**Background**

Fabrication shops that weld frames, pipe nodes and brackets in small batches can't find enough welders. They need a floor-mounted six-axis robot arm for MIG welding that carries its own wire feeder and torch. The control cabinet and welding power source stand beside it and are supplied separately.

**Goals**

- Carry 6 kg at the tool flange.
- Reach 2000 mm from the base's turning axis to the wrist centre.
- Speeds: 160°/s for base, shoulder and elbow, 300°/s for forearm roll and wrist bend, 500°/s for flange twist.
- Ranges: base ±165°; shoulder 135° forward and 80° back; elbow 81° down and 155° up; roll ±180°; bend ±130°; twist ±360°.
- Repeat a taught point at the torch within ±0.1 mm.
- Ahead of the feeder, keep the torch cable within the arm's own width, so that it doesn't catch on fixtures.
- Weld at 350 A, 60 % duty, with 0.8 to 1.2 mm wire. No welding current may pass through the arm's metal parts.

**Constraints**

- 300 arms a year.
- Cost of parts and assembly at most 9,000 US dollars, without cabinet and power source.
- Mass at most 300 kg with feeder and torch, the limit of the customers' lifting gear.
- Floor plate: four M16 studs on a 320 mm square; two 12 mm dowels 170 mm ahead of the turning axis, 264 mm apart.
- Torch mount: 50 mm H7 pilot, six M4 on a 62 mm circle, one 4 mm dowel on that circle. The torch cable is 18 mm thick, with a 3 mm sensor lead beside it.
- Power, signals, gas and welding current arrive at the back of the base.
- Two-shift work among spatter, fume and grinding dust.
- ISO 10218-1 applies. No axis may drop when power fails, and base, shoulder and elbow need mechanical limits beyond their ranges.

**Design reasoning**

**What 6 kg at 2 m asks of the joints**

1. **Link lengths.** The shoulder stands 160 mm ahead of the turning axis. The lower arm is 760 mm long. The wrist centre lies 1050 mm along and 260 mm above the elbow. Reach is 160 + 760 + √(1050² + 260²) = 2002 mm.

2. **Worst load.** With the arm stretched out level, the payload alone loads the shoulder with 6 × 9.81 × 1.954 m = 115 N m. Most of the load is the arm itself. My estimate for the whole is 830 N m at the shoulder, 260 at the elbow, 13 at the roll and 12 at the bend, still to be tested.

**Where the elbow motor and feeder sit**

3. **Serial arm, no parallel link.** A link with the elbow motor at the shoulder would take weight off the arm. But the elbow turns 81 + 155 = 236° against the lower arm, and a parallelogram jams before 180°. The 1 kW motor therefore sits in the elbow.

4. **Feeder on the elbow.** On the turret, the torch cable would have to cross two more joints. Behind the elbow, the 5 kg feeder costs about 5 × 9.81 × 0.65 = 32 N m at the shoulder.

5. **Iron low down, aluminium from the elbow on.** Base, turret and lower arm are ductile iron. An aluminium lower arm of equal walls would bend about 170/70 = 2.4 times as much. Beyond it, weight decides: each extra kilogram at the elbow costs 7.5 N m, and the shoulder has only 90 N m to spare. Elbow housing, forearm tube, fork and wrist body are A356.

**Six drives against their loads**

6. Continuous torque is motor torque × ratio less losses, or what the gearing bears where that is less.

| Axis | Motor | Ratio | Rated, N m | Needed, N m | Motor speed, rpm |
|---|---|---|---|---|---|
| J1 base | 2 kW | 122.5 | 900 | acceleration only | 3270 of 4000 |
| J2 shoulder | 2 kW | 121 | 920 | 830 | 3230 of 4000 |
| J3 elbow | 1 kW | 126 | 320 | 260 | 3360 of 5000 |
| J4 roll | 400 W | 78.6 | 39 | 13 | 3930 of 6000 |
| J5 bend | 150 W | 80 | 22 | 12 | 4000 of 6000 |
| J6 twist | 150 W | 69.2 | 12 | 6 kg up to 0.2 m off axis | 5770 of 6000 |

J1 peaks at 2400 N m. If I allow 150 kg m² for the outstretched arm, that gives 16 rad/s², or 0.17 s to full speed, rotor inertia aside. J1 to J3 use cycloidal reducers, whose own bearings carry the links. J4 to J6 use strain wave reducers. Every axis motor has a spring-applied brake and an absolute encoder.

**Keeping the middle of J1, J4 and J6 free for cables**

7. **J1.** The harness is a 33 mm bundle. A motor on the axis would push it outside, into a loop sweeping 330°. Instead the motor stands 104 mm off the axis and drives a hollow reducer through a 24:80 gear pair. The harness runs up a tube with a 41 mm liner.

8. **J4.** The torch cable takes the roll axis, so this motor sits beside the housing and drives by belt, 28 to 44 teeth. The four wrist motor leads lie in a rolling loop in a closed drum round the roll shaft.

9. **Wrist motors in the fork.** Placed behind the elbow, they would need two concentric hollow shafts down the forearm, round the cable. In the fork's bridge they need two belts, on centres of 267.5 and 320 mm. The 1.2 kg of motors costs 1.2 × 9.81 × 1.58 = 19 N m at the shoulder.

10. **Torch cable.** It runs along the forearm's centre, between the prongs and through a 34 mm liner in the J6 reducer. A swivel in the torch keeps J6 from twisting it.

**Play at the torch tip**

11. The twist drive turns a corner by mitre gears, then steps across to the flange's axis by a 26:60 spur pair. If the spur pair came last, its 0.1 mm of play at 30 mm radius would move the nozzle, 87 mm off the axis, by 0.29 mm. That breaks the ±0.1 mm target. So a 30:1 large-bore reducer comes last and cuts the spur play to 0.01 mm.

**Stops that spare the castings**

12. J1 runs a steel dog against a sleeved pin at 166°. At peak torque the drive pushes with 2400 / 0.15 = 16 kN. The pin's 24 mm finger folds at about 21 kN (2304 mm³ × 345 MPa / 38 mm), or up to some 35 kN as the steel hardens, before its seats yield. It can be changed through a window in the turret's floor. J2 and J3 have polyurethane buffers about a degree past each end.

**Welding current**

13. A phenolic disc, flanged bushes and a ceramic dowel part the torch from the flange. The feeder has an insulating housing and stands on an 8 mm acetal sheet, with bushed screws. The welding socket sits in plastic shells.

**Making 300 a year**

- *Large hollow bodies and cast covers:* sand casting, then milling or turning. Machining from solid wastes most of the block. Steel dies for this many castings would load the cost of only 300 arms a year, and cores give the closed hollows. The shapes need draft, 2.5 mm stock on seats and core prints that later serve as openings.
- *Lids and plates:* laser-cut sheet, tapped where needed. Flat lids need no tooling.
- *Shafts, flanges and pins:* turned. Gears are hobbed and induction hardened; the journals in the J1 and J6 gearing are ground.
- *Feeder bracket and hood:* laser-cut and bent sheet.
- *Bought:* motors, reducers, belts, bearings, seals, mitre gears, connectors, feeder, shock sensor and torch. J1 and J2 share one motor type, J5 and J6 another.

**Harness**

Block clamps hold it on every link up to the elbow, so each joint twists its own length. J1 is the hardest case: about 325° a metre, and 355° for the leads that end in the turret, on cable rated for 360°.

**Assembly and service**

1. Fit the J1 reducer, dog and buffers to the turret, and the stop pin and J1 seal to the base. Lower the turret onto the base and bolt from below.
2. Fit the cable tube, draw and clamp the harness, then fit the J1 motor.
3. Add the J2 reducer and motor, then the lower arm.
4. Build wrist and fork. The wrist motors slide in to free their belts and out to tension them.
5. Build the elbow, bolt it to the arm, then fit roll shaft, J4 reducer and belt.
6. Bolt on forearm tube, then fork. Both come off again without opening J4.
7. Close the hatches, fit the rear connector box, then feeder and torch. Grease, and set the zeros with gauge pins.

**Check against the brief**

- Payload 6 kg: to be tested. By estimate, with the load's centre at the flange, J2 is tightest, at 90 % of its rating. Sum its load from the pieces' weights before release.
- Reach: met, 2002 mm.
- Speeds: met by motor speed, but not shown for J2 under load: 830 N m at 160°/s takes 2.3 kW from a 2 kW motor, so check its torque curve. J6 has least in hand, about 180 rpm when J5 moves too.
- Ranges: met, with the joints' limits as in the brief and the J1 to J3 stops beyond them.
- Repeatability: to be tested. At full reach J1's gear pair alone plays 0.2 / 80 / 36.75 × 2002 = 0.14 mm; the reducers' play must be added.
- Torch cable: met in width. How high it arches with the wrist fully bent is to be tested.
- Welding at 350 A: torch and socket are rated for the current; duty, heating and insulation are to be tested.
- Mass: met. I budgeted 242 kg; the pieces add up to about 258 kg of the 300 allowed.
- Floor plate (320 mm square, dowels 264 mm apart), torch mount (50 mm pilot, 62 mm circle) and rear connections: met.
- Cost: not costed; price castings and drives against 9,000 dollars. Sand casting, flat lids and shared motors serve it.
- Dust and spatter: seals and closed covers are in place; to be tested. Two-shift life isn't shown: work out the reducers' and belts' hours.
- ISO 10218-1: brakes and stops are in place; to be tested. The J2 brake must hold 830 / 121 = 6.9 N m. The buffers catch an overrun at reduced speed. A full-speed crash bends the J1 pin or spoils a buffer, which must then be renewed. ISO asks for a stop at full speed and load, which stays open: J1 alone brings 150 × 2.79² / 2 = 584 J. Size pin and buffers for each axis's energy.
- Other weak spots: the J1 harness has little twist in hand and needs a longer run between its clamps, and a few thick places in base and elbow are fed slightly less than I'd like. Add chills there, and cut the first castings open.

design.py (build123d, millimetres) builds the pieces and their assembly, and ends with product, the parts list, where each made piece names the folder of its shop programs. Its other words: bodies: what moves as one, the first standing still; joins: how the copies of a body hold; joints: a tree, each at 0 in the pose drawn; after: joints that move first; holds_by: the pair that keeps a setting, or hand, or load; couples: gears, screws, belts and cables; cables: drawn only; order: each copy with the way it comes from, and how far; show: about six seconds of the product at work; stands: false if it is held, hung or bolted down; mounted: what a wall, door or bench holds; yearly: how many are made in a year; spec: the ratings, loads, sizes and flows of such a product; drives: what moves each axis; tools: tool points with their payload; unit: two parts of one bought reducer or screw; tolerances: datums, sizes and fits that matter, by piece. Part 1 of 6:

FILE: design.py
"""A six-axis hollow-wrist arc welding robot, 6 kg at 2000 mm, with wire feeder and torch."""

import math
from bisect import bisect
from functools import cache
from itertools import accumulate
from typing import NamedTuple

from build123d import *


# ---------------------------------------------------------------- Axes and pose
J2_X, J2_Z = -160, 520  # the arm points to -x
ARM, RISE, FORE, HAND = 760, 260, 1050, 112  # J2 to J3, J3 to the J4 axis, J3 to the wrist centre, on to the flange
LEAN, PITCH, BEND = 39, 30, 90  # lower arm back from upright, forearm above level, wrist down

ON_FLOOR = Location()
ON_ARM = Pos(J2_X, 0, J2_Z) * Rot(0, LEAN, 0)
ON_ELBOW = ON_ARM * Pos(0, 0, ARM) * Rot(0, PITCH - LEAN, 0)
ON_FORK = ON_ELBOW * Pos(-FORE, 0, RISE)
ON_WRIST = ON_FORK * Rot(0, -BEND, 0)

# ---------------------------------------------------------------- Shop standards
STOCK, DRAFT, LID_T = 2.5, 1.5, 3  # machining allowance and draft of the castings; their sheet covers
SLIP, TIGHT, FLOAT = 0.04, 0.02, 0.02  # taken off a pilot's diameter; the interference of a pressed seat; the play of a floating outer ring
SHIM, NIP = 1, 0.1  # a shim pack, peeled to suit, behind each steadying bearing; the gap by which a ring is clamped
THREAD = {3: 0.5, 4: 0.7, 5: 0.8, 6: 1, 8: 1.25, 10: 1.5, 12: 1.75}
TAP_DRILL = {3: 2.5, 4: 3.3, 5: 4.2, 6: 5, 8: 6.8, 10: 8.5, 12: 10.2}
CLEAR = {3: 3.4, 4: 4.5, 5: 5.5, 6: 6.6, 8: 9, 10: 11, 12: 13.5}
SINK = {3: 6.5, 4: 8, 5: 10, 6: 11, 8: 15, 10: 18, 12: 20}
CAP_HEAD = {3: (5.5, 2.5), 4: (7, 3), 5: (8.5, 4), 6: (10, 5), 8: (13, 6), 10: (16, 8), 12: (18, 10)}  # ISO 4762: head, key
BUTTON_HEAD = {3: (5.7, 2), 4: (7.6, 2.5), 5: (9.5, 3), 6: (10.5, 4)}  # ISO 7380


def up(z, x=0, y=0):
    return Plane((x, y, z), (1, 0, 0), (0, 0, 1))


def down(z, x=0, y=0):
    return Plane((x, y, z), (1, 0, 0), (0, 0, -1))


def far(y, x=0, z=0):
    return Plane((x, y, z), (1, 0, 0), (0, 1, 0))


def near(y, x=0, z=0):
    return Plane((x, y, z), (1, 0, 0), (0, -1, 0))


def rear(x, y=0, z=0):
    return Plane((x, y, z), (0, 1, 0), (1, 0, 0))


def front(x, y=0, z=0):
    return Plane((x, y, z), (0, 1, 0), (-1, 0, 0))


def facing(angle, x, y, z):
    """Its normal lies in the x-z plane, at that angle from +x toward +z."""
    return Plane((x, y, z), (0, 1, 0), (polar(1, angle)[0], 0, polar(1, angle)[1]))


def flip(at):
    return Plane(at.origin, at.x_dir, -at.z_dir)


def moved(at, x=0, y=0, z=0, turn=0):
    return Plane(at.location * Pos(x, y, z) * Rot(0, 0, turn))


def polar(r, angle):
    return r * math.cos(math.radians(angle)), r * math.sin(math.radians(angle))


def ring(pcd, count, start=0):
    return [polar(pcd / 2, start + 360 * k / count) for k in range(count)]


def corners(w, h):
    return [(-w / 2, -h / 2), (w / 2, -h / 2), (w / 2, h / 2), (-w / 2, h / 2)]


def lean(height, angle=DRAFT):
    return height * math.tan(math.radians(angle))


class Holes(NamedTuple):
    """Holes that go in at a face. how: drill (through), blind (ends in the drill's point), sink (flat bottom), tap, ream, ream blind (down to the point), tap through, ream through."""
    at: Plane
    spots: list
    d: float
    depth: float
    how: str = "drill"
    fine: float = 0

    def pitch(self):
        return self.fine or THREAD.get(self.d, 1.5)

    def core(self):
        return self.d - self.fine if self.fine else TAP_DRILL[self.d]

    def on(self, place):
        return self._replace(at=Plane(place.location.inverse() * self.at.location))

    def from_behind(self):
        return self._replace(at=flip(self.at.offset(-self.depth)), spots=[(x, -y) for x, y in self.spots])

    def drilled(self):
        return self.depth + (2 * self.pitch() if self.how == "tap" else 2)


def zero_hole(at, how="ream blind"):
    """J2 to J5 have a pair each, one on either link; a gauge with two pins bridges them when the joint stands at its zero."""
    return Holes(at, [(0, 0)], 4, 5, how)


def grease_port(at, depth):
    return Holes(at, [(0, 0)], GREASE_M, depth, "tap through", GREASE_PITCH)


class Seat(NamedTuple):
    """A machined round recess below a face, with its lead-in; over: stock above that face; core: the cast hole in it."""
    at: Plane
    d: float
    depth: float
    core: float = 0
    lead: float = 0
    over: float = 0


class Land(NamedTuple):
    """A machined flat, w by h, with the cutter's corners."""
    at: Plane
    w: float
    h: float
    over: float = STOCK
    r: float = 0


class Bolts(NamedTuple):
    """Screws across a joint face, heads on the side of its normal; grip: from that face to the heads."""
    at: Plane
    spots: list
    m: int
    length: float
    grip: float
    kind: str = "ISO4762"

    def on(self, place):
        return self._replace(at=Plane(place.location.inverse() * self.at.location))

    def tapped(self, through=0):
        depth = through or self.length - self.grip + 2 * THREAD[self.m]
        return Holes(self.at, self.spots, self.m, depth, "tap through" if through else "tap")

    def clear(self):
        return Holes(self.at.offset(self.grip), self.spots, CLEAR[self.m], self.grip)

    def sunk(self, depth):
        return Holes(self.at.offset(self.grip + depth), self.spots, SINK[self.m], depth, "sink")

    def places(self):
        return [self.at.location * Pos(x, y, self.grip) for x, y in self.spots]


class Dowel(NamedTuple):
    """An ISO 2338 pin that stands half in each side of a joint face."""
    at: Plane
    spot: tuple
    d: float
    length: float

    def below(self, through=0):
        return Holes(self.at, [self.spot], self.d, through or self.length / 2 + 1, "ream through" if through else "ream")

    def above(self, through=0):
        return self.below(through)._replace(at=flip(self.at), spots=[(self.spot[0], -self.spot[1])])

    def place(self):
        return self.at.location * Pos(*self.spot, -self.length / 2)


class Servo(NamedTuple):
    """An AC servo motor: flange face at z = 0, shaft down, brake and encoder on top."""
    frame: float
    length: float
    brake: float
    cap_d: float
    cap: float
    pilot: float
    pilot_h: float
    pcd: float
    m: int
    flange: float
    shaft: float
    reach: float
    key: tuple
    socket: float = 0

    def bolts(self, at, length):
        return Bolts(at, ring(self.pcd, 4, 45), self.m, length, self.flange)

    def crest(self):
        """From the shaft's axis to the top of its key."""
        return self.shaft / 2 + self.key[1]


class Cyclo(NamedTuple):
    """A cycloidal reducer: the case's flange seats at z = 0, its pilot is below, the carrier's face at z = out."""
    flange_d: float
    flange: float
    pilot: float
    back: float
    out_d: float
    out: float
    bore: float


class Wave(NamedTuple):
    """A strain wave reducer of the cup type: the flange seats at z = 0, the output face is at z = -out, the input on top; floor: of the cup; cam: from, to."""
    flange_d: float
    flange: float
    pilot: float
    out_d: float
    out: float
    floor: float
    cam_d: float
    cam: tuple


class Ball(NamedTuple):
    """A bearing or a lip seal."""
    bore: float
    outer: float
    width: float


class Buffer(NamedTuple):
    """A polyurethane stop buffer on a stud."""
    d: float
    h: float
    m: int
    stud: float

    def tapped(self, at):
        return Holes(at, [(0, 0)], self.m, self.stud + 3, "tap")


class Bush(NamedTuple):
    """A split rubber bush in a cable port; its collar stands on the plane. ways: x, y and diameter of each cable that it grips."""
    at: Plane
    d: float
    ways: tuple
    length: float
    collar: float = 2


class Clamp(NamedTuple):
    """A block clamp of DIN 3015-1, group 4, on the plane: two halves under a steel cover, the cables along y; under: a second cover below it."""
    at: Plane
    bore: float
    under: float = 0

    def bolts(self):
        return Bolts(self.at, CLAMP_HOLES, 6, 55, self.under + 2 * CLAMP_HALF + CLAMP_COVER_T)

    def centre(self, along=0):
        return tuple(self.at.from_local_coords((0, along, self.under + CLAMP_HALF)))


KEY_6, KEY_5, KEY_3 = (6, 2.5), (5, 2), (3, 1.2)  # DIN 6885 keys: width, height over the shaft
MOTOR_130 = Servo(130, 139, 42, 86, 38, 110, 6, 145, 8, 12, 22, 40, KEY_6, 45)  # 2 kW
MOTOR_100 = Servo(100, 143, 40, 80, 34, 95, 5, 115, 6, 10, 19, 40, KEY_6, 84)  # 1 kW
MOTOR_60 = Servo(60, 84, 28, 54, 22, 50, 3, 70, 4, 7, 14, 30, KEY_5)  # 400 W
MOTOR_40 = Servo(40, 82, 26, 38, 18, 30, 2.5, 46, 4, 6, 8, 25, KEY_3)  # 150 W
# The reducers have their class's gear diameters and ratings
RV_HOLLOW = Cyclo(250, 22, 199, 17, 176, 54, 72)  # size 100C
RV_125 = Cyclo(221, 22, 186, 30, 160, 50, 38)
RV_42 = Cyclo(159, 20, 136, 22, 118, 47, 35)
WAVE_32 = Wave(132, 10, 110, 96, 38, 10, 78, (-14, 7))  # J4: size 32 with the large bore, its gear 81 across
WAVE_20 = Wave(80, 7, 64, 56, 23, 4, 49, (-14.5, -5.5))  # J5: size 20 with an input shaft, its gear 51 across
WAVE_LID = 2.5  # the input cover goes on with the wave generator and its bearings, after the cup is screwed down
B6813, B6820, B6901, B688, B608 = Ball(65, 85, 10), Ball(100, 125, 13), Ball(12, 24, 6), Ball(8, 16, 5), Ball(8, 22, 7)
J1_SEAL, TUBE_SEAL, ROLL_SEAL, LINER_SEAL = Ball(190, 220, 12), Ball(50, 68, 7), Ball(105, 125, 8), Ball(40, 52, 5)  # DIN 3760
J4_BEARINGS_Z, J4_SEAL, J4_SEAL_Z, J4_BOSS_D = (12.5, 23.5), Ball(65, 85, 4.5), 7.5, 96  # two 6813 in the input cover take the belt's pull
J4_BORE_SEAL, J4_BORE_SEAL_Z = Ball(50, 58, 4), -13  # in the cam, on a sleeve of the output: it keeps the cup's grease out of the bore
LIP_NIP = 0.7  # by which the shafts spread the input seals' lips
J5_BEARING_Z, J5_SEAL, J5_SEAL_Z, J5_BOSS_D = -4.5, Ball(12, 24, 4), 2.5, 34  # a 6901 in the input cover
J5_TIP_Z, J5_HUB_D = -20, 21  # and a 688 beyond the cam, in the output's hub
DIAMOND_LAND = 0.2  # of its diameter: the two lands of a diamond pin, which stands beside each cycloidal reducer's pilot
CORD, GROOVE_W, GROOVE_DEEP = 2, 2.8, 1.5  # O-rings on the pilots
GREASE_M, GREASE_PITCH, GREASE_L = 10, 1, 8  # DIN 906 taper plugs
PLUG_D, PLUG_L, PLUG_THREAD, SOCKET = 32, 42, 24, 14  # circular motor plugs
BACKLASH = 0.05  # of the module, on each gear
HTD_PITCH, HTD_LINE, HTD_DEEP, HTD_ROOT_R, HTD_TIP_R = 5, 0.57, 2.3, 1.6, 0.48  # HTD 5M: pitch, pitch line over the tips, groove, its radii
LARGE_BUFFER, SMALL_BUFFER = Buffer(40, 40, 10, 16), Buffer(30, 25, 8, 12)  # at both ends of J2 and of J3
BORE = 40  # clear way for the torch cable
WASHER_4, WASHER_6, WASHER_8, WIDE_WASHER = (4.3, 9, 0.8), (6.4, 12, 1.6), (8.4, 16, 1.6), (8.4, 24, 2)  # ISO 7089 and ISO 7093
CLAMP, CLAMP_HALF, CLAMP_COVER_T, CLAMP_HOLES = (59, 30), 21, 3, [(-20, 0), (20, 0)]
# How the harness packs, as x, y and diameter. Five lines go up the arm (27.5 across), four leads stay in the turret (17); in the base they are one bundle (33)
LINES = {"current": (-1.8, 6, 15), "power": (-3.7, -7.4, 11), "signal": (6.7, -5.6, 10), "gas": (9.3, 3, 8), "control": (-10.2, -1.2, 7)}
LEADS = {"J1 power": (-1.9, -4, 8), "J1 signal": (4.9, -2.3, 6), "J2 power": (1.9, 4, 8), "J2 signal": (-4.9, 2.3, 6)}
BUNDLE = {**{name: (x + 1.9, y + 2.5, d) for name, (x, y, d) in LINES.items()},
          "J1 power": (5.2, -11.4, 8), "J1 signal": (-1.6, -13.3, 6), "J2 power": (-11.2, -5.5, 8), "J2 signal": (-10.4, 8.6, 6)}
LINES_BORE, LEADS_BORE, BUNDLE_BORE, BUSH_NIP = 27, 16.5, 32, 0.2  # each clamp shuts under its bundle's size, and each bush under its cables'
RIBBON = tuple((4.5 * (k - 1.5), 0, 4) for k in range(4))  # the four wrist leads side by side

# ---------------------------------------------------------------- Base
FOOT, FOOT_H, FOOT_R, FOOT_RELIEF, RELIEF_H = 370, 27, 12, 210, 4
CONE_LOW, CONE_TOP, CONE_BLEND, BASE_H, BASE_WALL = 221, 195, 80, 172, 10
DUCT_X, DUCT_W, DUCT_LOW, DUCT_TOP, DUCT_R = 270, 250, 7, 142, 8
DUCT_H, DUCT_Z = DUCT_TOP - DUCT_LOW, (DUCT_TOP + DUCT_LOW) / 2
DECK_LOW, DECK_TOP, DECK_PAD, J1_FACE = 110, 121, 106, 125
RIB_T, RIB_LOW, RIB_RING, RIB_ANGLES = 9, 72, 92, range(45, 360, 45)  # a ring and spokes under the deck; the harness comes in at 0 degrees
ANCHORS = Holes(up(FOOT_H - 1), corners(320, 320), 18, FOOT_H - 1)  # M16 on a 320 square
ANCHOR_SPOTS = Holes(up(FOOT_H + 80), ANCHORS.spots, 34, 81, "sink")  # room for an ISO 7089 washer and a socket
FOOT_DOWELS = Holes(down(0), [(-170, -132), (-170, 132)], 12, 16, "ream")
LIFT_HOLES = [Holes(at(y, 0, 36), [(-95, 0), (95, 0)], 10, 16, "tap") for at, y in ((near, -FOOT / 2), (far, FOOT / 2))]
J1_AT = down(J1_FACE + RV_HOLLOW.out)
J1_OUT_BOLTS = Bolts(down(J1_FACE), ring(140, 8, 22.5), 12, 40, J1_FACE - DECK_PAD)
J1_DOWEL = Dowel(down(J1_FACE), polar(70, 90), 10, 24)
TUBE_D, TUBE_BORE, TUBE_L, TUBE_FLANGE, TUBE_FLANGE_H = 50, 44, 158, 84, 6
TUBE_LINER_BORE, LINER_TIGHT = 41, 0.16  # the twisting harness slides on polyamide, which stands on a shoulder in the tube
TUBE_COLLAR, TUBE_COLLAR_H, TUBE_GROOVE = 56, 35, 28  # centred and sealed in the carrier's bore, above its screwed joint
TUBE_AT = up(DECK_PAD)
TUBE_BOLTS = Bolts(down(DECK_PAD), ring(68, 4, 45), 5, 14, TUBE_FLANGE_H)
# J1 stop: the turret's dog meets the sleeved pin at 166 degrees. A crash bends the pin's finger at some 35 kN, half of what dog and seats bear
STOP_R, STOP_PAD, STOP_BOSS, STOP_BOSS_LOW = 150, 124, 62, 70
PIN_D, PIN_SUNK, FINGER_D, FINGER_L = 38, 47, 24, 48
SLEEVE_BORE, SLEEVE_D, SLEEVE_L = 23.3, 36, 22  # stretched 3 % over the finger
PIN_AT = up(STOP_PAD - PIN_SUNK, STOP_R)
PIN_SEAT = Seat(PIN_AT.offset(PIN_SUNK), PIN_D, PIN_SUNK, PIN_D - 8, 0.5)
PIN_LOCK_Z, PIN_LOCK_M, PIN_LOCK_L, PIN_GROOVE = 23, 8, 12, 33  # a set screw in the pin's groove, reached through the duct
PIN_LOCK = Holes(rear(STOP_R + STOP_BOSS / 2 + 1, 0, PIN_AT.origin.Z + PIN_LOCK_Z), [(0, 0)], PIN_LOCK_M, (STOP_BOSS - PIN_D) / 2 + 2, "tap through")
BUNDLE_Z, GRIP_X = 48, 132  # the harness is gripped before it twists
GRIP = Clamp(moved(down(BUNDLE_Z + CLAMP_HALF, GRIP_X), turn=90), BUNDLE_BORE)
GRIP_LAND = Land(GRIP.at, CLAMP[0] + 24, CLAMP[1] + 20, r=10)
BASE_DRAINS = Holes(up(DECK_TOP), ring(300, 8, 22.5), 7, DECK_TOP - DECK_LOW)
FOOT_LAND = Land(down(0), FOOT + 10, FOOT + 10)
DUCT_LAND = Land(rear(DUCT_X, 0, DUCT_Z), DUCT_W + 10, DUCT_H + 10)
J1_SEAT = Seat(up(J1_FACE + 4), RV_HOLLOW.out_d, 4, TUBE_D - 6, 0.5)
J1_UNDER = Seat(down(DECK_PAD), 180, 0, TUBE_D - 6, over=STOCK)
TUBE_SEAT = Seat(up(J1_FACE), TUBE_COLLAR + 1, J1_FACE - DECK_PAD, TUBE_D - 6, 0.5)
STOP_SEAT = Seat(PIN_SEAT.at, PIN_D + 4, 0, PIN_SEAT.core, over=STOCK)
J1_SEAL_SEAT = Seat(up(145), J1_SEAL.outer, J1_SEAL.width, J1_SEAL.outer - 2 * STOCK, 0.5)  # its lip runs on the reducer's case
J1_OUTLET = Holes(far(183.5, 0, 112), [(0, 0)], GREASE_M, 10, "tap", GREASE_PITCH)  # old grease leaves under the reducer
OUTLET_R = 101
OUTLET_WAYS = [Holes(J1_OUTLET.at, [(0, 0)], J1_OUTLET.core(), J1_OUTLET.at.origin.Y - OUTLET_R + 4, "blind"),
               Holes(J1_SEAT.at, [(0, OUTLET_R)], 7, J1_SEAT.at.origin.Z - J1_OUTLET.at.origin.Z)]
J1_ZERO = (196, 108)  # a pin through the turret's brim drops into the duct
BASE_ZERO = zero_hole(up(DUCT_TOP, *J1_ZERO), "ream")

# ---------------------------------------------------------------- Connector box
BOX_L, BOX_WALL, BOX_BACK, BOX_WINDOW, PLATE, PLATE_T = 80, 5, 9, (194, 96), (224, 120), 4
BOX_AT = DUCT_LAND.at
BOX_BOLTS = Bolts(BOX_AT, corners(DUCT_W - 28, DUCT_H - 28), 6, 50, 36)
PLATE_AT = BOX_AT.offset(BOX_L)
PLATE_BOLTS = Bolts(PLATE_AT, corners(208, 64), 4, 10, PLATE_T, "ISO7380")
HAN_BODY, HAN_CUT, HAN_HOLES, HAN_FLANGE, HAN_H = (93, 43), (62, 35), (83, 32), 4, 26  # size 10B bulkhead housing
HAN_X, HAN_LEVERS = (68, 0), (116, 57)  # upright, side by side; size over the open levers
HAN_AT = [moved(PLATE_AT, x, 0, PLATE_T, 90) for x in HAN_X]
HAN_BOLTS = Bolts(PLATE_AT.offset(PLATE_T), [(x + u, v) for x in HAN_X for u, v in corners(*HAN_HOLES[::-1])], 4, 8, HAN_FLANGE)
WELD_SPOT, GAS_SPOT = (-68, 20), (-52, -26)
WELD_THREAD, WELD_STUD, GAS_THREAD, GAS_STUD = 20, 28, 12, 18
SHELL_D, SHELL_FLOOR, SHELL_SPIGOT, SHELL_FLAT, SHELL_BACK = 42, 4, 30, 13.5, 7  # two insulating shells hold the welding socket; a flat keeps them from turning
EARTH_BOLT = Bolts(PLATE_AT.offset(PLATE_T), [(-84, -30)], 6, 14, 1.6)  # the floor's earth lug goes under its head, the arm's under its nut
BATTERY_AT, BATTERY_LID, BATTERY_WINDOW = up(DUCT_TOP + 2, DUCT_X + 37), (70, 116), (52, 90)  # the cell hangs under a cover of its own
BATTERY_BOLTS = Bolts(BATTERY_AT, corners(50, 104), 4, 12, PLATE_T, "ISO7380")
BOARD, BOARD_T, BOARD_HOLES, STANDOFF_L, STANDOFF_D = (46, 84), 1.6, (38, 76), 10, 4.2
CELL_AT, CELL_HOLES = (-8, 26), [(-2, 23.25), (-14, -23.25)]  # holder for an AA cell
BOARD_AT = flip(BATTERY_AT.offset(PLATE_T - STANDOFF_L))
BOARD_BOLTS = Bolts(BOARD_AT, corners(*BOARD_HOLES), 3, 6, BOARD_T, "ISO7380")

# ---------------------------------------------------------------- Turret
TURRET_Z, BRIM_R, BRIM_TOP, FLOOR_TOP = 177, 234, 198, 190
WALL_R, WALL, RIM_Z, BACK_Z = 195, 10, 372, 285
SKIRT_Z, SKIRT_SHIFT = 270, (-94, 45)  # the front wall leans out to the shoulder
SKIRT_LIP = [(36, 530), (10, 481), (-25, 429), (-62, 388), (-100, RIM_Z)]
FLAT_Y, FLAT_Z, BACK_SLOPE = -135, 250, (77, 135)
LEDGE_X, LEDGE_Z, RIM_STEP_X, RIM_STEP_H = -200, 340, 33, 4
SKIRT_BLEND, FLAT_BLEND, FLAT_EDGE = 80, 20, 15
PAD, PAD_R, PAD_AT = (134, 113), 14, near(-150, -48, 311)
PAD_HOLES = Holes(PAD_AT, corners(104, 80), 8, 14, "tap")
PAD_LAND = Land(PAD_AT, PAD[0] + 6, PAD[1] + 6)
HUB_R, HUB_EDGE, HOUSING_NEAR, HOUSING_FAR, MOTOR_PAD_R = 127, 14, 38, 105, 96
GEAR_M, WHEEL_TEETH, PINION_TEETH, GEAR_Z, WHEEL_W, PINION_W = 2, 80, 24, 208, 18, 20
J1_OFFSET, J1_ANGLE, GEAR_ROOF, J1_MOTOR_Z = GEAR_M * (WHEEL_TEETH + PINION_TEETH) / 2, 50, 230, 256
J1_MOTOR_XY = polar(J1_OFFSET, J1_ANGLE)
J1_MOTOR_AT = moved(up(J1_MOTOR_Z, *J1_MOTOR_XY), turn=J1_ANGLE - 90)
J1_MOTOR_BOLTS = MOTOR_130.bolts(J1_MOTOR_AT, 25)
J1_CASE_BOLTS = Bolts(J1_AT, ring(233, 12, 15 - J1_ANGLE)[1:-1], 10, 35, RV_HOLLOW.flange)
WHEEL_AT, WHEEL_BORE, WHEEL_PILOT, WHEEL_PILOT_H = moved(up(GEAR_Z), turn=J1_ANGLE + 180 / WHEEL_TEETH), 54, 70, 4
WHEEL_BOLTS = Bolts(WHEEL_AT, ring(86, 6), 6, 20, 11)
PINION_AT, PINION_L, WASHER_D, WASHER_T = moved(J1_MOTOR_AT, z=GEAR_Z - J1_MOTOR_Z), 41, 30, 3
PINION_BOLT = Bolts(flip(PINION_AT), [(0, 0)], 6, 22, WASHER_T, "ISO7380")
J1_CASE_SEAT = Seat(J1_AT, RV_HOLLOW.flange_d + 6, 0, RV_HOLLOW.pilot - 5, over=J1_AT.origin.Z - TURRET_Z)
J1_PILOT = Seat(J1_AT, RV_HOLLOW.pilot, RV_HOLLOW.back + 2, RV_HOLLOW.pilot - 5, 1)
WHEEL_SEAT = Seat(down(GEAR_ROOF), B6813.outer + FLOAT, B6813.width + SHIM, 60, 0.5, 2)
SEAL_LAND = Seat(up(J1_MOTOR_Z), 80, 0, 60, over=STOCK)
SEAL_SEAT = Seat(up(J1_MOTOR_Z), TUBE_SEAL.outer, TUBE_SEAL.width, 60, 0.5)
J1_MOTOR_LAND = Land(J1_MOTOR_AT, 132, 132, r=12)
J1_MOTOR_SEAT = Seat(J1_MOTOR_AT, MOTOR_130.pilot, MOTOR_130.pilot_h + 1, MOTOR_130.pilot - 6, 0.5)
J1_GREASE = Holes(up(GEAR_ROOF + 14), [polar(72, -40), polar(72, -120)], GREASE_M, 14, "tap through", GREASE_PITCH)
J2_AT, J2_MOTOR_AT = far(85, J2_X, J2_Z), near(27, J2_X, J2_Z)
J2_MOTOR_BOLTS = MOTOR_130.bolts(J2_MOTOR_AT, 25)
J2_CASE_BOLTS = Bolts(J2_AT, ring(204, 12, 15), 10, 40, RV_125.flange)
J2_CASE_SEAT = Seat(J2_AT, RV_125.flange_d + 4, 0, RV_125.pilot - 5, over=STOCK)
J2_PILOT = Seat(J2_AT, RV_125.pilot, RV_125.back + 2, RV_125.pilot - 5, 1)
J2_MOTOR_LAND = Seat(J2_MOTOR_AT, 2 * MOTOR_PAD_R + 4, 0, MOTOR_130.pilot - 6, over=STOCK)
J2_WALL = 22
J2_MOTOR_SEAT = Seat(J2_MOTOR_AT, MOTOR_130.pilot, J2_WALL + 1, MOTOR_130.pilot - 6, 0.5)
J2_GREASE = Holes(J2_MOTOR_AT, [(0, -78)], GREASE_M, J2_WALL, "tap through", GREASE_PITCH)  # the inlet; the outlet is in the arm's hub
TURRET_DRAINS = Holes(up(FLOOR_TOP), [polar(152, angle) for angle in (-47, 12, 108, 215)], 7, FLOOR_TOP - TURRET_Z)
DOG_D, DOG_L, DOG_SUNK, DOG_BOSS_TOP = 36, 69, 45, 246
DOG_AT = down(TURRET_Z + DOG_SUNK, -STOP_R)
DOG_SEAT, DOG_BOLT = Seat(DOG_AT.offset(DOG_SUNK), DOG_D, DOG_SUNK, lead=0.5), Bolts(DOG_AT, [(0, 0)], 8, 60, 48)
STOP_WINDOW, STOP_LID, STOP_LID_R, WINDOW_J1, GEAR_STEP = (44, 72), (52, 96), 20, 22, 204  # with J1 at that angle, the stop pin is seen and drawn through the turret's floor
STOP_LID_AT = moved(moved(up(GEAR_STEP), turn=-WINDOW_J1), STOP_R)
STOP_LID_BOLTS = Bolts(STOP_LID_AT, [(0, -43), (0, 43)], 5, 12, LID_T, "ISO7380")
TURRET_GATE = Land(far(BRIM_R - 3.5, 0, TURRET_Z + 9), 100, 30)  # where the gate is milled off
WEB_Y, WEB_T = HOUSING_NEAR + 15, 14
CHEEK_Y, CHEEK_T, CHEEK_DRAIN = HOUSING_FAR - 2, 12, (-108, 226, 40)  # web, rib, cheek and skirt close a box under the shoulder; its core's third print: x, z, diameter
TIE_HOLES = Holes(far(CHEEK_Y), [(x, -382) for x in (-66, -118, -170)], 7, CHEEK_Y - WEB_Y + WEB_T)  # for cable ties
PORT_D, PORT_X, PORT_Z = 40, -80, 346  # the harness leaves by the far side
PORT_BUSH = Bush(near(WEB_Y - WEB_T, PORT_X, PORT_Z), PORT_D, ((0, 0, 35),), WEB_T)  # guards the web's edge
PORT_CLAMP = Clamp(moved(facing(38, PORT_X, 122, PORT_Z), z=-CLAMP_HALF, turn=90), LINES_BORE)  # between the twists of J1 and J2, beside the buffer's lug
LEAD_CLAMP, LEAD_POST_D = Clamp(moved(up(319, 40, -85), turn=90), LEADS_BORE), 24  # ends the twist of the J1 and J2 motors' leads, on two posts
J2_STOPS = [facing(109, 10, 169, 419), facing(128, -138, 131, 323)]  # the buffers' seats, behind the lower arm and under it
BRIM_ZERO = Holes(up(BRIM_TOP), [J1_ZERO], BASE_ZERO.d, BRIM_TOP - TURRET_Z, "ream through")
TURRET_ZERO = zero_hole(rear(J2_X + HUB_R, 95, J2_Z))  # the lower arm upright

# ---------------------------------------------------------------- Lower arm: z along it from J2
ARM_PARTING, ARM_WALL = 140, 7
ARM_ROWS = [(*row, ARM_PARTING) for row in [  # along, front, back, near, far, fullness
    (15, -123, 118, 112, 186, 6), (70, -120, 105, 112, 187, 6), (150, -109, 86, 112, 191, 5.5), (240, -96, 74, 112, 196, 5),
    (340, -84, 68, 109, 196, 5), (470, -75, 67, 102, 189, 5), (570, -77, 69, 94, 180, 5), (660, -85, 71, 85, 171, 5.5),
    (750, -89, 76, 80, 166, 6)]]
LOW_NEAR, LOW_FAR, LOW_FLOOR, LOW_MOUTH = 108, 197, 149, 156  # shoulder hub
TOP_R, TOP_NEAR, TOP_FAR, TOP_FLOOR, TOP_MOUTH = 94, 73, 176, 91, 116  # elbow hub
GROMMET_HOLE = 70
J3_AT = far(30)
J2_OUT = far(J2_AT.origin.Y + RV_125.out)
J3_OUT = far(J3_AT.origin.Y + RV_42.out, 0, ARM)
J2_OUT_BOLTS = Bolts(J2_OUT, ring(124, 12, 15), 12, 35, LOW_FLOOR - J2_OUT.origin.Y)
J3_OUT_BOLTS = Bolts(J3_OUT, ring(96, 12, 15), 8, 30, TOP_FLOOR - J3_OUT.origin.Y)
J2_DOWEL, J3_DOWEL = Dowel(J2_OUT, (62, 0), 10, 24), Dowel(J3_OUT, (48, 0), 8, 20)
LOW_LID_D, TOP_LID_D, HATCH, HATCH_WINDOW = 188, 148, (96, 130), (66, 100)
LOW_LID_BOLTS = Bolts(far(LOW_FAR), ring(172, 6), 5, 10, LID_T, "ISO7380")
TOP_LID_BOLTS = Bolts(far(TOP_FAR, 0, ARM), ring(132, 6), 5, 10, LID_T, "ISO7380")
HATCH_AT = far(201, -2, 400)
HATCH_BOLTS = Bolts(HATCH_AT, corners(80, 80), 5, 10, LID_T, "ISO7380")
PILLAR_L, PILLAR_FLATS = 20, 10  # two hexagon spacers carry the harness clamp under the hatch
PILLAR_BOLTS = Bolts(HATCH_AT, CLAMP_HOLES, 6, 10, LID_T, "ISO7380")
ARM_CLAMP = Clamp(flip(HATCH_AT).offset(PILLAR_L), LINES_BORE, CLAMP_COVER_T)  # between the twists of J2 and J3
HUB_RECESS, RECESS_DEEP, FLOOR_RECESS = 64, 5, 74
ARM_SEATS = [Seat(flip(at).offset(4), c.out_d, 4, HUB_RECESS, 0.5) for at, c in ((J2_OUT, RV_125), (J3_OUT, RV_42))]
ARM_VENTS = [Holes(bolts.at.offset(bolts.grip), ring(34, 3), 8, bolts.grip - RECESS_DEEP, "tap through", GREASE_PITCH) for bolts in (J2_OUT_BOLTS, J3_OUT_BOLTS)]  # they hold the casting on the mill, and are plugged
ARM_OUTLETS = [Holes(facing(angle, 0, bolts.at.origin.Y + bolts.grip / 2, z).offset(r + 0.5), [(0, 0)], GREASE_M, 10, "tap", GREASE_PITCH)
               for angle, bolts, z, r in ((-60, J2_OUT_BOLTS, 0, HUB_R), (60, J3_OUT_BOLTS, ARM, TOP_R))]  # old grease leaves J2 and J3 by the carriers' side, between two screws
ARM_OUTLET_WAYS = [Holes(outlet.at, [(0, 0)], outlet.core(), r - HUB_RECESS / 2 + 12, "blind") for outlet, r in zip(ARM_OUTLETS, (HUB_R, TOP_R))]
ARM_FLOORS = [Seat(far(LOW_FLOOR), LOW_MOUTH - 6, 0, FLOOR_RECESS, over=STOCK), Seat(far(TOP_FLOOR, 0, ARM), TOP_MOUTH - 4, 0, FLOOR_RECESS, over=STOCK)]
ARM_MOUTHS = [Seat(LOW_LID_BOLTS.at, LOW_LID_D + 8, 0, LOW_MOUTH - 2, over=STOCK), Seat(TOP_LID_BOLTS.at, TOP_LID_D + 8, 0, TOP_MOUTH - 2, over=STOCK)]
HATCH_LAND = Land(HATCH_AT, HATCH[0] + 8, HATCH[1] + 8)
GATE_PAD = (56, 20)  # the gate is milled off this pad
ARM_GATE = Land(down(-HUB_R - 2, 0, ARM_PARTING + GATE_PAD[1] / 2), GATE_PAD[0] + 14, GATE_PAD[1] + 10)
ARM_MARKS = [(-58, 142, 107, 14), (-48, 626, 82, 26)]  # round cast pads: x, z, face, diameter
ARM_LUGS = [(-86, 104, 108, (20, 44), LEAN), (-4, 630, 78, (24, 44), 0)]  # a rib at the shoulder and a lug at the elbow: x, z, face, size, turn
ARM_ZEROS = [zero_hole(rear(HUB_R + 0.5, 118)), zero_hole(rear(TOP_R, 82, ARM))]  # J2 and J3

# ---------------------------------------------------------------- Elbow housing: origin on J3, the J4 axis at z = RISE
BARREL_R, BARREL_NEAR, BARREL_FAR, BARREL_BORE = 96, -88, 70, 85
NECK_ANGLE, NECK_WALL = 39, 7
NECK_ROWS = [(*row, 0) for row in [  # along, front, back, near, far, fullness
    (40, -58, 80, -56, 56, 5), (120, -54, 70, -56, 56, 5), (175, -53, 52, -55, 55, 5), (230, -53, 43, -54, 54, 5),
    (300, -53, 44, -53, 53, 5), (385, -53, 46, -52, 52, 5)]]
ROLL_R, ROLL_FRONT, ROLL_ROOM, ROLL_DEPTH, CASE_FRONT, CASE_X = 78, -315, 69, 23, -154, -140
BULGE_R, BULGE_AT, BULGE_X = 62, (78, RISE - 50), (-300, -172)
BOSS_D, BOSS_H, BOSS_AT = 60, 24, near(-64, -115, 86)
MARK_AT = polar(BARREL_R + 3, -103)  # a cast boss
LUG_D, LUG_Z, LUG_X = 24, RISE + 110, (-236, -168)
TOP_PAD_Z, TOP_PAD_X, TOP_PAD_Y, BACK_PAD_X, BACK_PAD_Z = 118, (-42, 66), (-70, 60), 101, (-42, 42)
J3_MOTOR_AT, J3_WALL = near(-25), 22
J3_MOTOR_BOLTS = MOTOR_100.bolts(J3_MOTOR_AT, 22)
J3_CASE_BOLTS = Bolts(J3_AT, ring(147, 16, 11.25), 6, 35, RV_42.flange)
J3_CASE_SEAT = Seat(J3_AT, RV_42.flange_d + 4, 0, RV_42.pilot - 5, over=STOCK)
J3_PILOT = Seat(J3_AT, RV_42.pilot, RV_42.back + 2, RV_42.pilot - 5, 1)
J3_MOTOR_LAND = Seat(J3_MOTOR_AT, 148, 0, MOTOR_100.pilot - 6, over=STOCK)
J3_MOTOR_SEAT = Seat(J3_MOTOR_AT, MOTOR_100.pilot, J3_WALL + 1, MOTOR_100.pilot - 6, 0.5)
J3_GREASE = Holes(J3_MOTOR_AT, [(0, -58)], GREASE_M, J3_WALL, "tap through", GREASE_PITCH)  # the inlet; the outlet is in the arm's hub
J4_AT = rear(-170, 0, RISE)
J4_SPAN, J4_TEETH, J4_MOTOR_TEETH, J4_BELT_X, J4_PULLEY_W, LOBE_R = 119.3, 44, 28, -129, 14, 46  # belt 420-5M
J4_MOTOR_AT = moved(front(CASE_FRONT, -J4_SPAN, RISE), turn=90)
J4_MOTOR_BOLTS = MOTOR_60.bolts(J4_MOTOR_AT, 25)
J4_SHIFT, NUT_PLATE, NUT_PLATE_T, NUT_PLATE_HOLE = 1.5, 57, 4, 49  # the motor shifts either way to tension its belt
NUT_PLATE_AT = rear(CASE_X, -J4_SPAN, RISE)
J4_MOTOR_WAYS = Holes(NUT_PLATE_AT, J4_MOTOR_BOLTS.spots, J4_MOTOR_BOLTS.m + 2 * J4_SHIFT, CASE_X - CASE_FRONT)
J4_CASE_BOLTS = Bolts(J4_AT, ring(121, 8, 22.5), 5, 20, WAVE_32.flange)
J4_OUT_BOLTS = Bolts(J4_AT.offset(-WAVE_32.out), ring(63, 8), 5, 20, WAVE_32.floor)  # inside the cup
J4_PULLEY_AT = rear(J4_BELT_X - J4_PULLEY_W / 2, 0, RISE)
J4_PULLEY_BOLTS = Bolts(J4_PULLEY_AT, ring(56, 6), 3, 16, 10)
CASE_AT, CASE_H, CASE_WALL = rear(CASE_X, 0, RISE), 26, 5
CASE_OUTLINE = [(0, 0, ROLL_R + 2), (-J4_SPAN, 0, LOBE_R)]
CASE_BOLTS = Bolts(CASE_AT, [polar(74, 0), polar(74, 75), (-72, 54), (6.5 - J4_SPAN - LOBE_R, 0), (-72, -54), polar(74, -75)], 4, 25, 18)
GUIDE_AT, GUIDE_D, GUIDE_L, GUIDE_FLANGE, GUIDE_FLANGE_H = CASE_AT.offset(CASE_H), 44, 110, 70, 5
GUIDE_BOLTS = Bolts(GUIDE_AT, ring(58, 3, 90), 4, 10, GUIDE_FLANGE_H, "ISO7380")
CASE_LAND = Land(moved(CASE_AT, -42), 256, 172)
J4_CASE_SEAT = Seat(CASE_AT, WAVE_32.flange_d + 3, CASE_X - J4_AT.origin.X, WAVE_32.pilot - 5, 0.5)
J4_PILOT = Seat(J4_AT, WAVE_32.pilot, 18, WAVE_32.pilot - 5, 0.5)
J4_MOTOR_HOLE = Seat(NUT_PLATE_AT, MOTOR_60.pilot + 2 * J4_SHIFT, CASE_X - CASE_FRONT + STOCK)
J4_MOTOR_LAND = Land(J4_MOTOR_AT, 66, 66)
ROLL_AT = front(ROLL_FRONT, 0, RISE)
ROLL_LAND = Seat(ROLL_AT, 2 * ROLL_R + 4, 0, B6820.outer - 10, over=STOCK)
ROLL_SEAT = Seat(ROLL_AT, B6820.outer + FLOAT, ROLL_DEPTH + SHIM, B6820.outer - 10, 1)
TOP_LAND, RUN_OUT = Land(up(TOP_PAD_Z, 20), 100, 150), 10  # cut from the side: it runs out into the neck with the cutter's radius
BACK_LAND = Land(rear(BACK_PAD_X), 150, BACK_PAD_Z[1] - BACK_PAD_Z[0] + 8)
DOOR, DOOR_WINDOW, DOOR_AT = (84, 68), (58, 42), far(142, -226, BULGE_AT[1])
DOOR_BOLTS = Bolts(DOOR_AT, corners(70, 54), 5, 12, LID_T, "ISO7380")
DOOR_LAND = Land(DOOR_AT, DOOR[0] + 8, DOOR[1] + 8, r=12)
JUNCTION, JUNCTION_H = (54, 38), 24
JUNCTION_BOLTS = Bolts(DOOR_AT, [(-20, 0), (20, 0)], 5, 14, LID_T, "ISO7380")
NECK_PORT, NECK_PORT_D = (-161, 131), 46
LEAD_PORT = Holes(near(-53, -252, 168), [(0, 0)], 14, 12)  # the J4 motor's leads enter the neck, below the wrist leads' loop
NECK_BUSH = Bush(far(56, *NECK_PORT), NECK_PORT_D, ((0, -7, LINES["power"][2]), (0, 7, LINES["signal"][2])), 12)
LEAD_BUSH = Bush(LEAD_PORT.at, LEAD_PORT.d, ((-3, 0, 5), (3, 0, 5)), 10)
ROLL_WALL, LOOP_BOSS_D = 7, 36  # the wrist leads' loop rolls in a closed drum, which they enter by a boss behind the junction cover
LOOP_PORT = Holes(far(64, -211, RISE - 57), [(0, 0)], 24, 32, "sink")
LOOP_BUSH = Bush(LOOP_PORT.at, LOOP_PORT.d, RIBBON, 12, 1)
CLIP_SPOTS = [polar(r, 180 - NECK_ANGLE + off) for r, off in ((168, 14), (228, 10))]
CLIP_HOLES = Holes(far(70), [(x, -z) for x, z in CLIP_SPOTS], 6, 10, "tap")  # spare, for a user's hoses
CLIP_SEATS = [Seat(far(70, *spot), 26, 0, over=STOCK) for spot in CLIP_SPOTS]
LUG_HOLES = Holes(up(LUG_Z), [(x, 0) for x in LUG_X], 8, 14, "tap")
LUG_LAND = Land(up(LUG_Z, sum(LUG_X) / 2), 100, 32)
J3_STOPS = [facing(-26, -49, 104, 125), facing(-80, -109, 104, 95)]  # the buffers' seats on one lug; they meet the lower arm's back and its front
STOP_LUG_T, STOP_LUG_Y = 24, (30, 121)
STOP_LUG = [J3_STOPS[k].from_local_coords((0, side * (SMALL_BUFFER.d / 2 + 2), -depth))
            for k, side, depth in ((0, 1, STOP_LUG_T), (0, 1, 0), (0, -1, 0), (1, 1, 0), (1, -1, 0), (1, -1, STOP_LUG_T))]
LUG_BACK = Plane((STOP_LUG[0] + STOP_LUG[-1]) / 2, STOP_LUG[0] - STOP_LUG[-1], (STOP_LUG[0] - STOP_LUG[-1]).cross(Vector(0, 1, 0)))
CLAMP_PLATE, CLAMP_PLATE_T, CLAMP_PLATE_AT, CLAMP_PLATE_Y = (60, 94), 5, moved(LUG_BACK, 0, 20), 31  # on the lug's back, where the lower arm never comes
CLAMP_PLATE_BOLTS = Bolts(CLAMP_PLATE_AT, [(0, -36), (0, -12)], 6, 16, CLAMP_PLATE_T, "ISO7380")
ELBOW_CLAMP = Clamp(moved(CLAMP_PLATE_AT, 0, CLAMP_PLATE_Y, CLAMP_PLATE_T), LINES_BORE)  # ends the twist of J3, ahead of the feeder's fittings
ELBOW_ZEROS = [zero_hole(rear(BARREL_R - 1.5, 60)), zero_hole(up(RISE + ROLL_R, ROLL_FRONT + 12))]  # the forearm square to the lower arm, its roll as drawn

# ---------------------------------------------------------------- Forearm
SHAFT_AT = flip(J4_OUT_BOLTS.at)
SHAFT_L, SHAFT_FLANGE_H, SHAFT_BORE, SHAFT_FLOOR, SHAFT_PILOT = 123, 14, 86, 14, 52
SHAFT_ZERO = zero_hole(up(RISE + 73, SHAFT_AT.origin.X - SHAFT_L + SHAFT_FLANGE_H / 2)).on(SHAFT_AT)
SHAFT_PORT = Holes(far(WAVE_32.out_d / 2, -260, RISE), [(0, 0)], LOOP_PORT.d, 12).on(SHAFT_AT)  # half a turn from the bend of the wrist leads' loop
SHAFT_BUSH = Bush(flip(SHAFT_PORT.at.offset(-8)), SHAFT_PORT.d, RIBBON, 8)
TUBE_REAR, TUBE_FRONT, TUBE_STEP, TUBE_WALL = 146, 139, 146, 6
ROOT_X = 415  # the fork's root, behind the wrist centre
FOREARM_AT = SHAFT_AT.offset(SHAFT_L)
FOREARM_L = FORE + FOREARM_AT.origin.X - ROOT_X
FOREARM_MOUTH, FOREARM_REAR_H, FOREARM_FRONT_H, ROOT_PILOT, ROOT_BORE = 100, 20, 16, 60, 44
FOREARM_BOLTS = Bolts(FOREARM_AT, ring(114, 8, 22.5), 6, 30, FOREARM_REAR_H)
DRIVER_WAYS = Holes(up(FOREARM_L), FOREARM_BOLTS.spots, SINK[FOREARM_BOLTS.m], FOREARM_FRONT_H + 3)  # they go in through the front flange, where the fork covers the holes
FOREARM_DOWEL = Dowel(flip(FOREARM_AT), (59, 0), 6, 16)
PILOT_ZONE, DOWEL_ZONE = 0.03, 0.02  # position of that joint's pilot and dowel hole, in shaft and tube alike
ROOT_AT = rear(ROOT_X)
ROOT_T = 23  # the wrist comes off by four screws in the fork's open channel, on washers and spot faces
ROOT_BOLTS = Bolts(flip(ROOT_AT), corners(72, 24), 8, 40, ROOT_T + WASHER_8[2])
ROOT_HOLES = ROOT_BOLTS._replace(grip=ROOT_T).clear()
ROOT_SPOTS = ROOT_BOLTS._replace(grip=ROOT_T).sunk(14)._replace(d=WASHER_8[1] + 1)
ROOT_DOWEL = Dowel(ROOT_AT, (0, -41), 6, 16)
ROOT_PORT = Holes(ROOT_AT, [(0, 44)], 24, 36)  # wrist motor leads
ROOT_BUSH = Bush(flip(moved(ROOT_AT, *ROOT_PORT.spots[0])), 20, tuple((x, y, 4) for x, y in corners(6, 6)), FOREARM_FRONT_H, 1)  # in the tube's flange

# ---------------------------------------------------------------- Fork: origin at the wrist centre
PRONG = [(0, 0, 55), (275, -43, -50), (348, 10, 28), (345, 78, 32), (268, -193, 300)]  # circles that the outline wraps
PRONG_IN, PRONG_WEB, PRONG_PAD, PRONG_OUT, COVER_OUT, PRONG_RIM, COVER_WALL = 64, 70, 72, 82, 105, 6, 4
ROOT_ROWS = [  # along, near, far, low, high, fullness above and below
    (192, -70, 70, 6, 84, (4, 4)), (245, -76, 76, 6, 99, (5, 3.5)), (290, -78, 78, -26, 104, (5, 2.8)),
    (335, -77, 77, -58, 104, (4.6, 2.3)), (372, -73, 73, -68, 88, (3, 2.05)), (402, -69.5, 69.5, -69.5, 70.5, (2.05, 2)),
    (ROOT_X + STOCK, -69, 69, -69, 69, (2, 2))]

CHANNEL_R, CHANNEL_END, BRIDGE_Z, ROOT_FLOOR, MOTOR_ROOM = 50, 378, 22, 390, 57
BELT_ANGLE, BELT_Y, BELT_W = 12, 91.5, 9
J5_SPAN, J6_SPAN, WRIST_TEETH = 267.5, 320, 18  # belts 625-5M and 730-5M between like pulleys
J5_MOTOR_XZ, J6_MOTOR_XZ = polar(J5_SPAN, BELT_ANGLE), polar(J6_SPAN, BELT_ANGLE)
J5_PLATE_AT = moved(near(-PRONG_PAD, *J5_MOTOR_XZ), turn=BELT_ANGLE)
J6_PLATE_AT = moved(far(PRONG_PAD, *J6_MOTOR_XZ), turn=-BELT_ANGLE)
MOTOR_PLATE, MOTOR_PLATE_T, MOTOR_WINDOW = (94, 44), 4, (42, 44)
SLACK, TAKE_UP = 9, 2  # a motor slides in until its belt lifts over the pulley's flange, which takes 7.2
SLOT_L, SLOT_SHIFT = SLACK + TAKE_UP, (SLACK - TAKE_UP) / 2
PLATE_SPOTS = [(-36, -6), (31, -12), (31, 12), (-36, 6)]  # between the belt's runs and behind the pulley
J5_PLATE_BOLTS, J6_PLATE_BOLTS = (Bolts(at, PLATE_SPOTS, 4, 12, MOTOR_PLATE_T + WASHER_4[2]) for at in (J5_PLATE_AT, J6_PLATE_AT))
J5_MOTOR_BOLTS, J6_MOTOR_BOLTS = (MOTOR_40.bolts(flip(at), 10) for at in (J5_PLATE_AT, J6_PLATE_AT))
J5_AT = near(-PRONG_PAD)
J5_CASE_BOLTS = Bolts(J5_AT, ring(71, 8, 22.5), 3, 14, WAVE_20.flange)
J5_OUT_BOLTS = Bolts(J5_AT.offset(-WAVE_20.out), ring(30, 8), 4, 12, WAVE_20.floor)  # inside the cup
COVER_SPOTS = [(-47, -6), (150, -13), (304, 8), (368.5, 45), (295, 100), (90, 67.5)]
COVER_BOSS = 12
NEAR_COVER_BOLTS = Bolts(near(-PRONG_OUT), COVER_SPOTS, 4, 16, 8)
FAR_COVER_BOLTS = Bolts(far(PRONG_OUT), [(x, -z) for x, z in COVER_SPOTS], 4, 16, 8)
RIM_LANDS = [Land(moved(at, 161, z), 444, 180) for at, z in ((near(-PRONG_OUT), 28), (far(PRONG_OUT), -28))]
PLATE_LANDS = [Land(moved(at, -SLOT_SHIFT), MOTOR_PLATE[0] + SLOT_L + 2, MOTOR_PLATE[1] + 10, r=8) for at in (J5_PLATE_AT, J6_PLATE_AT)]
J5_LAND = Seat(J5_AT, WAVE_20.flange_d + 2, 0, WAVE_20.pilot - 6, over=PRONG_OUT - PRONG_PAD)
J5_PILOT = Seat(J5_AT, WAVE_20.pilot, PRONG_PAD - PRONG_IN + 1, WAVE_20.pilot - 6, 0.5)
TRUNNION_WAY = Seat(far(PRONG_IN + 2), 78, 3, 72)
TRUNNION_BEARING_AT = TRUNNION_WAY.at.offset(SHIM)
TRUNNION_SEAT = Seat(far(PRONG_OUT), B6813.outer + FLOAT, PRONG_OUT - TRUNNION_WAY.at.origin.Y, 72, 0.5)
ROOT_LAND = Seat(ROOT_AT, 146, 0, ROOT_BORE - 2, over=STOCK)
ROOT_SEAT = Seat(ROOT_AT, ROOT_PILOT, 5, ROOT_BORE - 2, 0.5)
BRIDGE_AT, BRIDGE_LID, BRIDGE_WINDOW = up(105, 302), (116, 112), (88, 88)  # a hatch over the wrist motors' sockets, bedded in liquid gasket on a cast pad
BRIDGE_BOLTS = Bolts(BRIDGE_AT, corners(102, 72), 4, 12, LID_T, "ISO7380")
BRIDGE_TAPS = BRIDGE_BOLTS.tapped(22)
FORK_ZERO = zero_hole(facing(135, polar(PRONG[0][2] + 0.3, 135)[0], 74, polar(PRONG[0][2] + 0.3, 135)[1]))  # the wrist bent as drawn

# ---------------------------------------------------------------- Wrist: origin at the wrist centre, the flange toward -x
CAP_X, CAP_D, CAP_H, EAR_R, SLOT_Y, SLOT_X = -70, 125, 32, 46, (-28, 23), -36
WRIST_ROWS = [(*row, 0) for row in [  # along, near, far, low, high, fullness
    (CAP_X - STOCK - 2, -62, 62, -62, 62, 2.05), (-52, -62, 62, -61, 61, 2.3), (-28, -62, 62, -54, 54, 3.4),
    (EAR_R, -62, 62, -EAR_R, EAR_R, 6)]]
OUTPUT_M, OUTPUT_TEETH, OFFSET_TEETH, OUTPUT_W = 1, 60, 26, 8  # the spur stage ahead of the J6 reducer
OFFSET_Y = OUTPUT_M * (OUTPUT_TEETH + OFFSET_TEETH) / 2
BEVEL_TEETH, BEVEL_FACE = 20, 5  # a mitre pair of module 1
CAP_AT = front(CAP_X)
CAP_BOLTS = Bolts(CAP_AT, ring(108, 6, 30), 4, 35, 27)
CAP_LUGS = [(0, 0, CAP_D / 2), (-29, -67, -10), (-15, -67, 3), (15, -67, 3), (*polar(72, -40), 3)]  # the body's pad runs on over the cap, and out into a pointed lug
CAP_LUG_Z, CAP_EDGE = 7, 3  # they stop short of the joint, where the jaws hold the cap
# J6 reducer: a size 25 strain wave gear with the large bore (FBS class, its gear 64 across) and its own crossed roller bearing; the cap clamps its flange
TWIST_FLANGE, TWIST_FLANGE_T, TWIST_PILOT, TWIST_PILOT_H, TWIST_D, TWIST_L = 120, 6, 90, 3, 93, 27
TWIST_OUT_D, TWIST_OUT, TWIST_SPIGOT, TWIST_SPIGOT_H, TWIST_HUB, TWIST_BORE = 72, 31, 52, 2, 54, 41
OUTPUT_AT, OUTPUT_RECESS = moved(CAP_AT, z=-TWIST_PILOT_H - 1 - OUTPUT_W, turn=180 / OUTPUT_TEETH), 1.5  # the gear is centred on the wave generator's hub
OUTPUT_BOLTS = Bolts(flip(OUTPUT_AT.offset(OUTPUT_W - OUTPUT_RECESS)), ring(47.5, 4), 3, 12, OUTPUT_W - OUTPUT_RECESS)
FLANGE_AT = CAP_AT.offset(TWIST_OUT)
FLANGE_D, FLANGE_PILOT, FLANGE_PILOT_H, FLANGE_L = 76, 50, 5, HAND + FLANGE_AT.origin.X
FLANGE_BOLTS = Bolts(FLANGE_AT, ring(62, 6, 90)[1:], 4, 12, 6.5)  # five, so that it fits one way only
TOOL_AT = front(-HAND)
INSULATOR_T, INSULATOR_BORE = 4, 25
LINER_AT, LINER_L, LINER_BORE = FLANGE_AT.offset(TWIST_SPIGOT_H), 57, 34  # keeps the torch cable off the steel
LINER_FLANGE, LINER_FLANGE_H, LINER_GROOVE = 48, 1, -7  # shut in under the tool flange, and sealed in the reducer's output
SENSOR_FLOOR, SLEEVE_HOLE, COLLAR_ROOM = 6, 6.2, 11
TOOL_BUSH = (6, 4.2, SENSOR_FLOOR + 2, 2.2, 2)  # outside, bore, length, collar and its height: it parts each screw from the sensor, and laps into the disc
TOOL_BOLTS = Bolts(TOOL_AT, ring(62, 6), 4, 20, INSULATOR_T + SENSOR_FLOOR + TOOL_BUSH[4] + WASHER_4[2])
TOOL_DOWEL = Dowel(TOOL_AT, (0, 31), 4, 2 * FLANGE_L)  # of ceramic, as it crosses the insulator; shut in between reducer and sensor
TRUNNION_AT, TRUNNION_PILOT, SHOULDER_BORE = far(59), 46, 17
TRUNNION_BOLTS = Bolts(TRUNNION_AT, ring(55, 4, 45), 4, 22, 14)
APEX_AT, OFFSET_AT = far(OFFSET_Y), front(0, OFFSET_Y)  # the bevel pair's axes cross here
INPUT_BEARINGS, OFFSET_BEARINGS = (18.5, 28.5), (25, 45)  # from the apex; each bevel's hub bears on the first
BEVEL_HUB, BEVEL_PIN, BEVEL_PIN_BORE, BEVEL_PIN_Z, RING_FACE = 14, 3, 1.8, 15, 11  # hubs on spring pins; the face that touches an inner ring
JOURNAL, GEAR_SEAT, SMALL_SEAT = B608.bore + 0.009, B608.bore - 0.01, B608.outer + 0.01  # m5, g6 and H7: the inner rings are pressed, the outer ones slide
LOCK_Z, LOCK_M, LOCK_L, LOCK_GROOVE = (sum(OFFSET_BEARINGS) + B608.width) / 2, 4, 6, 20  # a set screw in the spacer's groove takes the thrust
LOCK_THREAD = Holes(far(63, -LOCK_Z), [(0, 0)], LOCK_M, 10, "tap through")
INPUT_KEY_Z, INPUT_KEY_L = 43.5, 12  # the twist pulley's key, from the apex
INPUT_RING, INPUT_COLLAR, OFFSET_COLLAR = ((8.1, RING_FACE, length) for length in (1, *(b - a - B608.width for a, b in (INPUT_BEARINGS, OFFSET_BEARINGS))))  # under that pulley's hub, and between each pair of inner rings
WRIST_LAND = Land(CAP_AT, CAP_D + 8, CAP_D + 24, STOCK + 1)
WRIST_BORE = Seat(CAP_AT, BORE + 2, SLOT_X - CAP_X + 8)
TWIST_SEAT = Seat(CAP_AT, TWIST_PILOT, TWIST_PILOT_H, ROOT_BORE - 2, 0.5)
GEAR_ROOM = Seat(CAP_AT.offset(-TWIST_PILOT_H), 80, 13, ROOT_BORE - 2)
LINER_SEAT = Seat(GEAR_ROOM.at.offset(-GEAR_ROOM.depth), LINER_SEAL.outer, LINER_SEAL.width, ROOT_BORE - 2, 0.5)
PINION_ROOM = Seat(front(CAP_X, OFFSET_Y), OUTPUT_M * (OFFSET_TEETH + 2) + 2, TWIST_PILOT_H + GEAR_ROOM.depth)
OFFSET_SEAT = Seat(PINION_ROOM.at.offset(-PINION_ROOM.depth), SMALL_SEAT, -CAP_X - PINION_ROOM.depth - OFFSET_BEARINGS[0], lead=0.5)
OFFSET_WAY = Holes(OFFSET_AT.offset(OFFSET_BEARINGS[0]), [(0, 0)], SHOULDER_BORE, 6)
EAR_LAND = Seat(TRUNNION_AT, 68, 0, over=4)
BEVEL_ROOM = Seat(TRUNNION_AT, TRUNNION_PILOT, 31.5, lead=0.5)
EAR_SEAT = Seat(J5_OUT_BOLTS.at.offset(3), WAVE_20.out_d, 3, lead=0.5)
EAR_ROOM = Seat(near(WRIST_ROWS[-1][1]), WAVE_20.pilot + 2, EAR_SEAT.at.origin.Y - WRIST_ROWS[-1][1], over=1)  # the J5 reducer's case reaches into the ear
WRIST_GREASE = [grease_port(rear(EAR_R, 40), 24), grease_port(moved(Plane((-60.5, 0, 0), (1, 0, 0), (0, *polar(1, -60))), z=63), 25)]  # in at the bevels, out at the spur gears
GREASE_WAY = Holes(moved(LINER_SEAT.at, 34, -14), [(0, 0)], 4, 38)  # from one room to the other
WRIST_ZERO = zero_hole(facing(45, polar(EAR_R, 45)[0], 40, polar(EAR_R, 45)[1]))
CAP_ZERO = zero_hole(up(CAP_H, 54), "ream")  # its gauge sits in the tool flange's pilot and on its dowel

# ---------------------------------------------------------------- Torch: z from the flange
SENSOR_D, SENSOR_L, HOLDER_L, NUT_L, HOLDER_THREAD = 78, 66, 40, 41, 36
NECK_D, NECK_BORE, NECK_STRAIGHT, NECK_R, NECK_BEND, NECK_END = 15, 6, 224, 60, 37, 26
COLLAR_D, COLLAR_L, NOZZLE_D, NOZZLE_L, NOZZLE_MOUTH = 19, 22, 21, 77, 16
SENSOR_AT = TOOL_AT.offset(INSULATOR_T)
NECK_RUN = polar(NECK_R, NECK_BEND)
TIP_AT = Plane(TOOL_AT.location * Pos(0, NECK_R - NECK_RUN[0], NECK_STRAIGHT + NECK_RUN[1]) * Rot(-NECK_BEND, 0, 0) * Pos(0, 0, NECK_END))

# ---------------------------------------------------------------- Wire feeder, in the elbow's frame
BRACKET_T, BRACKET_R, BRACKET_X, BRACKET_Y, BRACKET_FOOT = 5, 6, (-29, 356), (-64, 62), (-46, 50, 28)  # foot: low, high, far end
BRACKET_WINDOW = [(150, 90), (150, 30), (265, 90)]
BRACKET_BOLTS = Bolts(TOP_LAND.at, corners(64, 64), 8, 20, BRACKET_T + WASHER_8[2])
FOOT_BOLTS = Bolts(BACK_LAND.at, [(0, -22), (0, 22)], 8, 20, BRACKET_T + WASHER_8[2])
MAT, MAT_T, MAT_X = (180, 104), 8, 185
MAT_AT = up(TOP_PAD_Z + BRACKET_T, MAT_X, 2)
BUSH_COLLAR = (30, 3)  # of the phenolic bushes, under wide steel washers
FEEDER_BOLTS = Bolts(flip(MAT_AT.offset(MAT_T)), corners(100, 64), 8, 35, MAT_T + BRACKET_T + BUSH_COLLAR[1] + WIDE_WASHER[2])
HOOD_X, HOOD_Y, HOOD_Z, HOOD_CORNER, HOOD_T, HOOD_R = (74, 275), (-92, 66), (163, 328), 30, 1.5, 3
HOOD_WINDOWS, HOOD_WINDOW, LATCH, LATCH_SPOT = [(135, 254), (215, 256)], (42, 32), (22, 36), (180, 206)
FRAME_SIDE, FRAME_TOP = 7, 24
HOOD_PLAY, HOOD_FOOT = 1, (10, 3)  # the hood clears the case all round, and shuts on two rubber feet
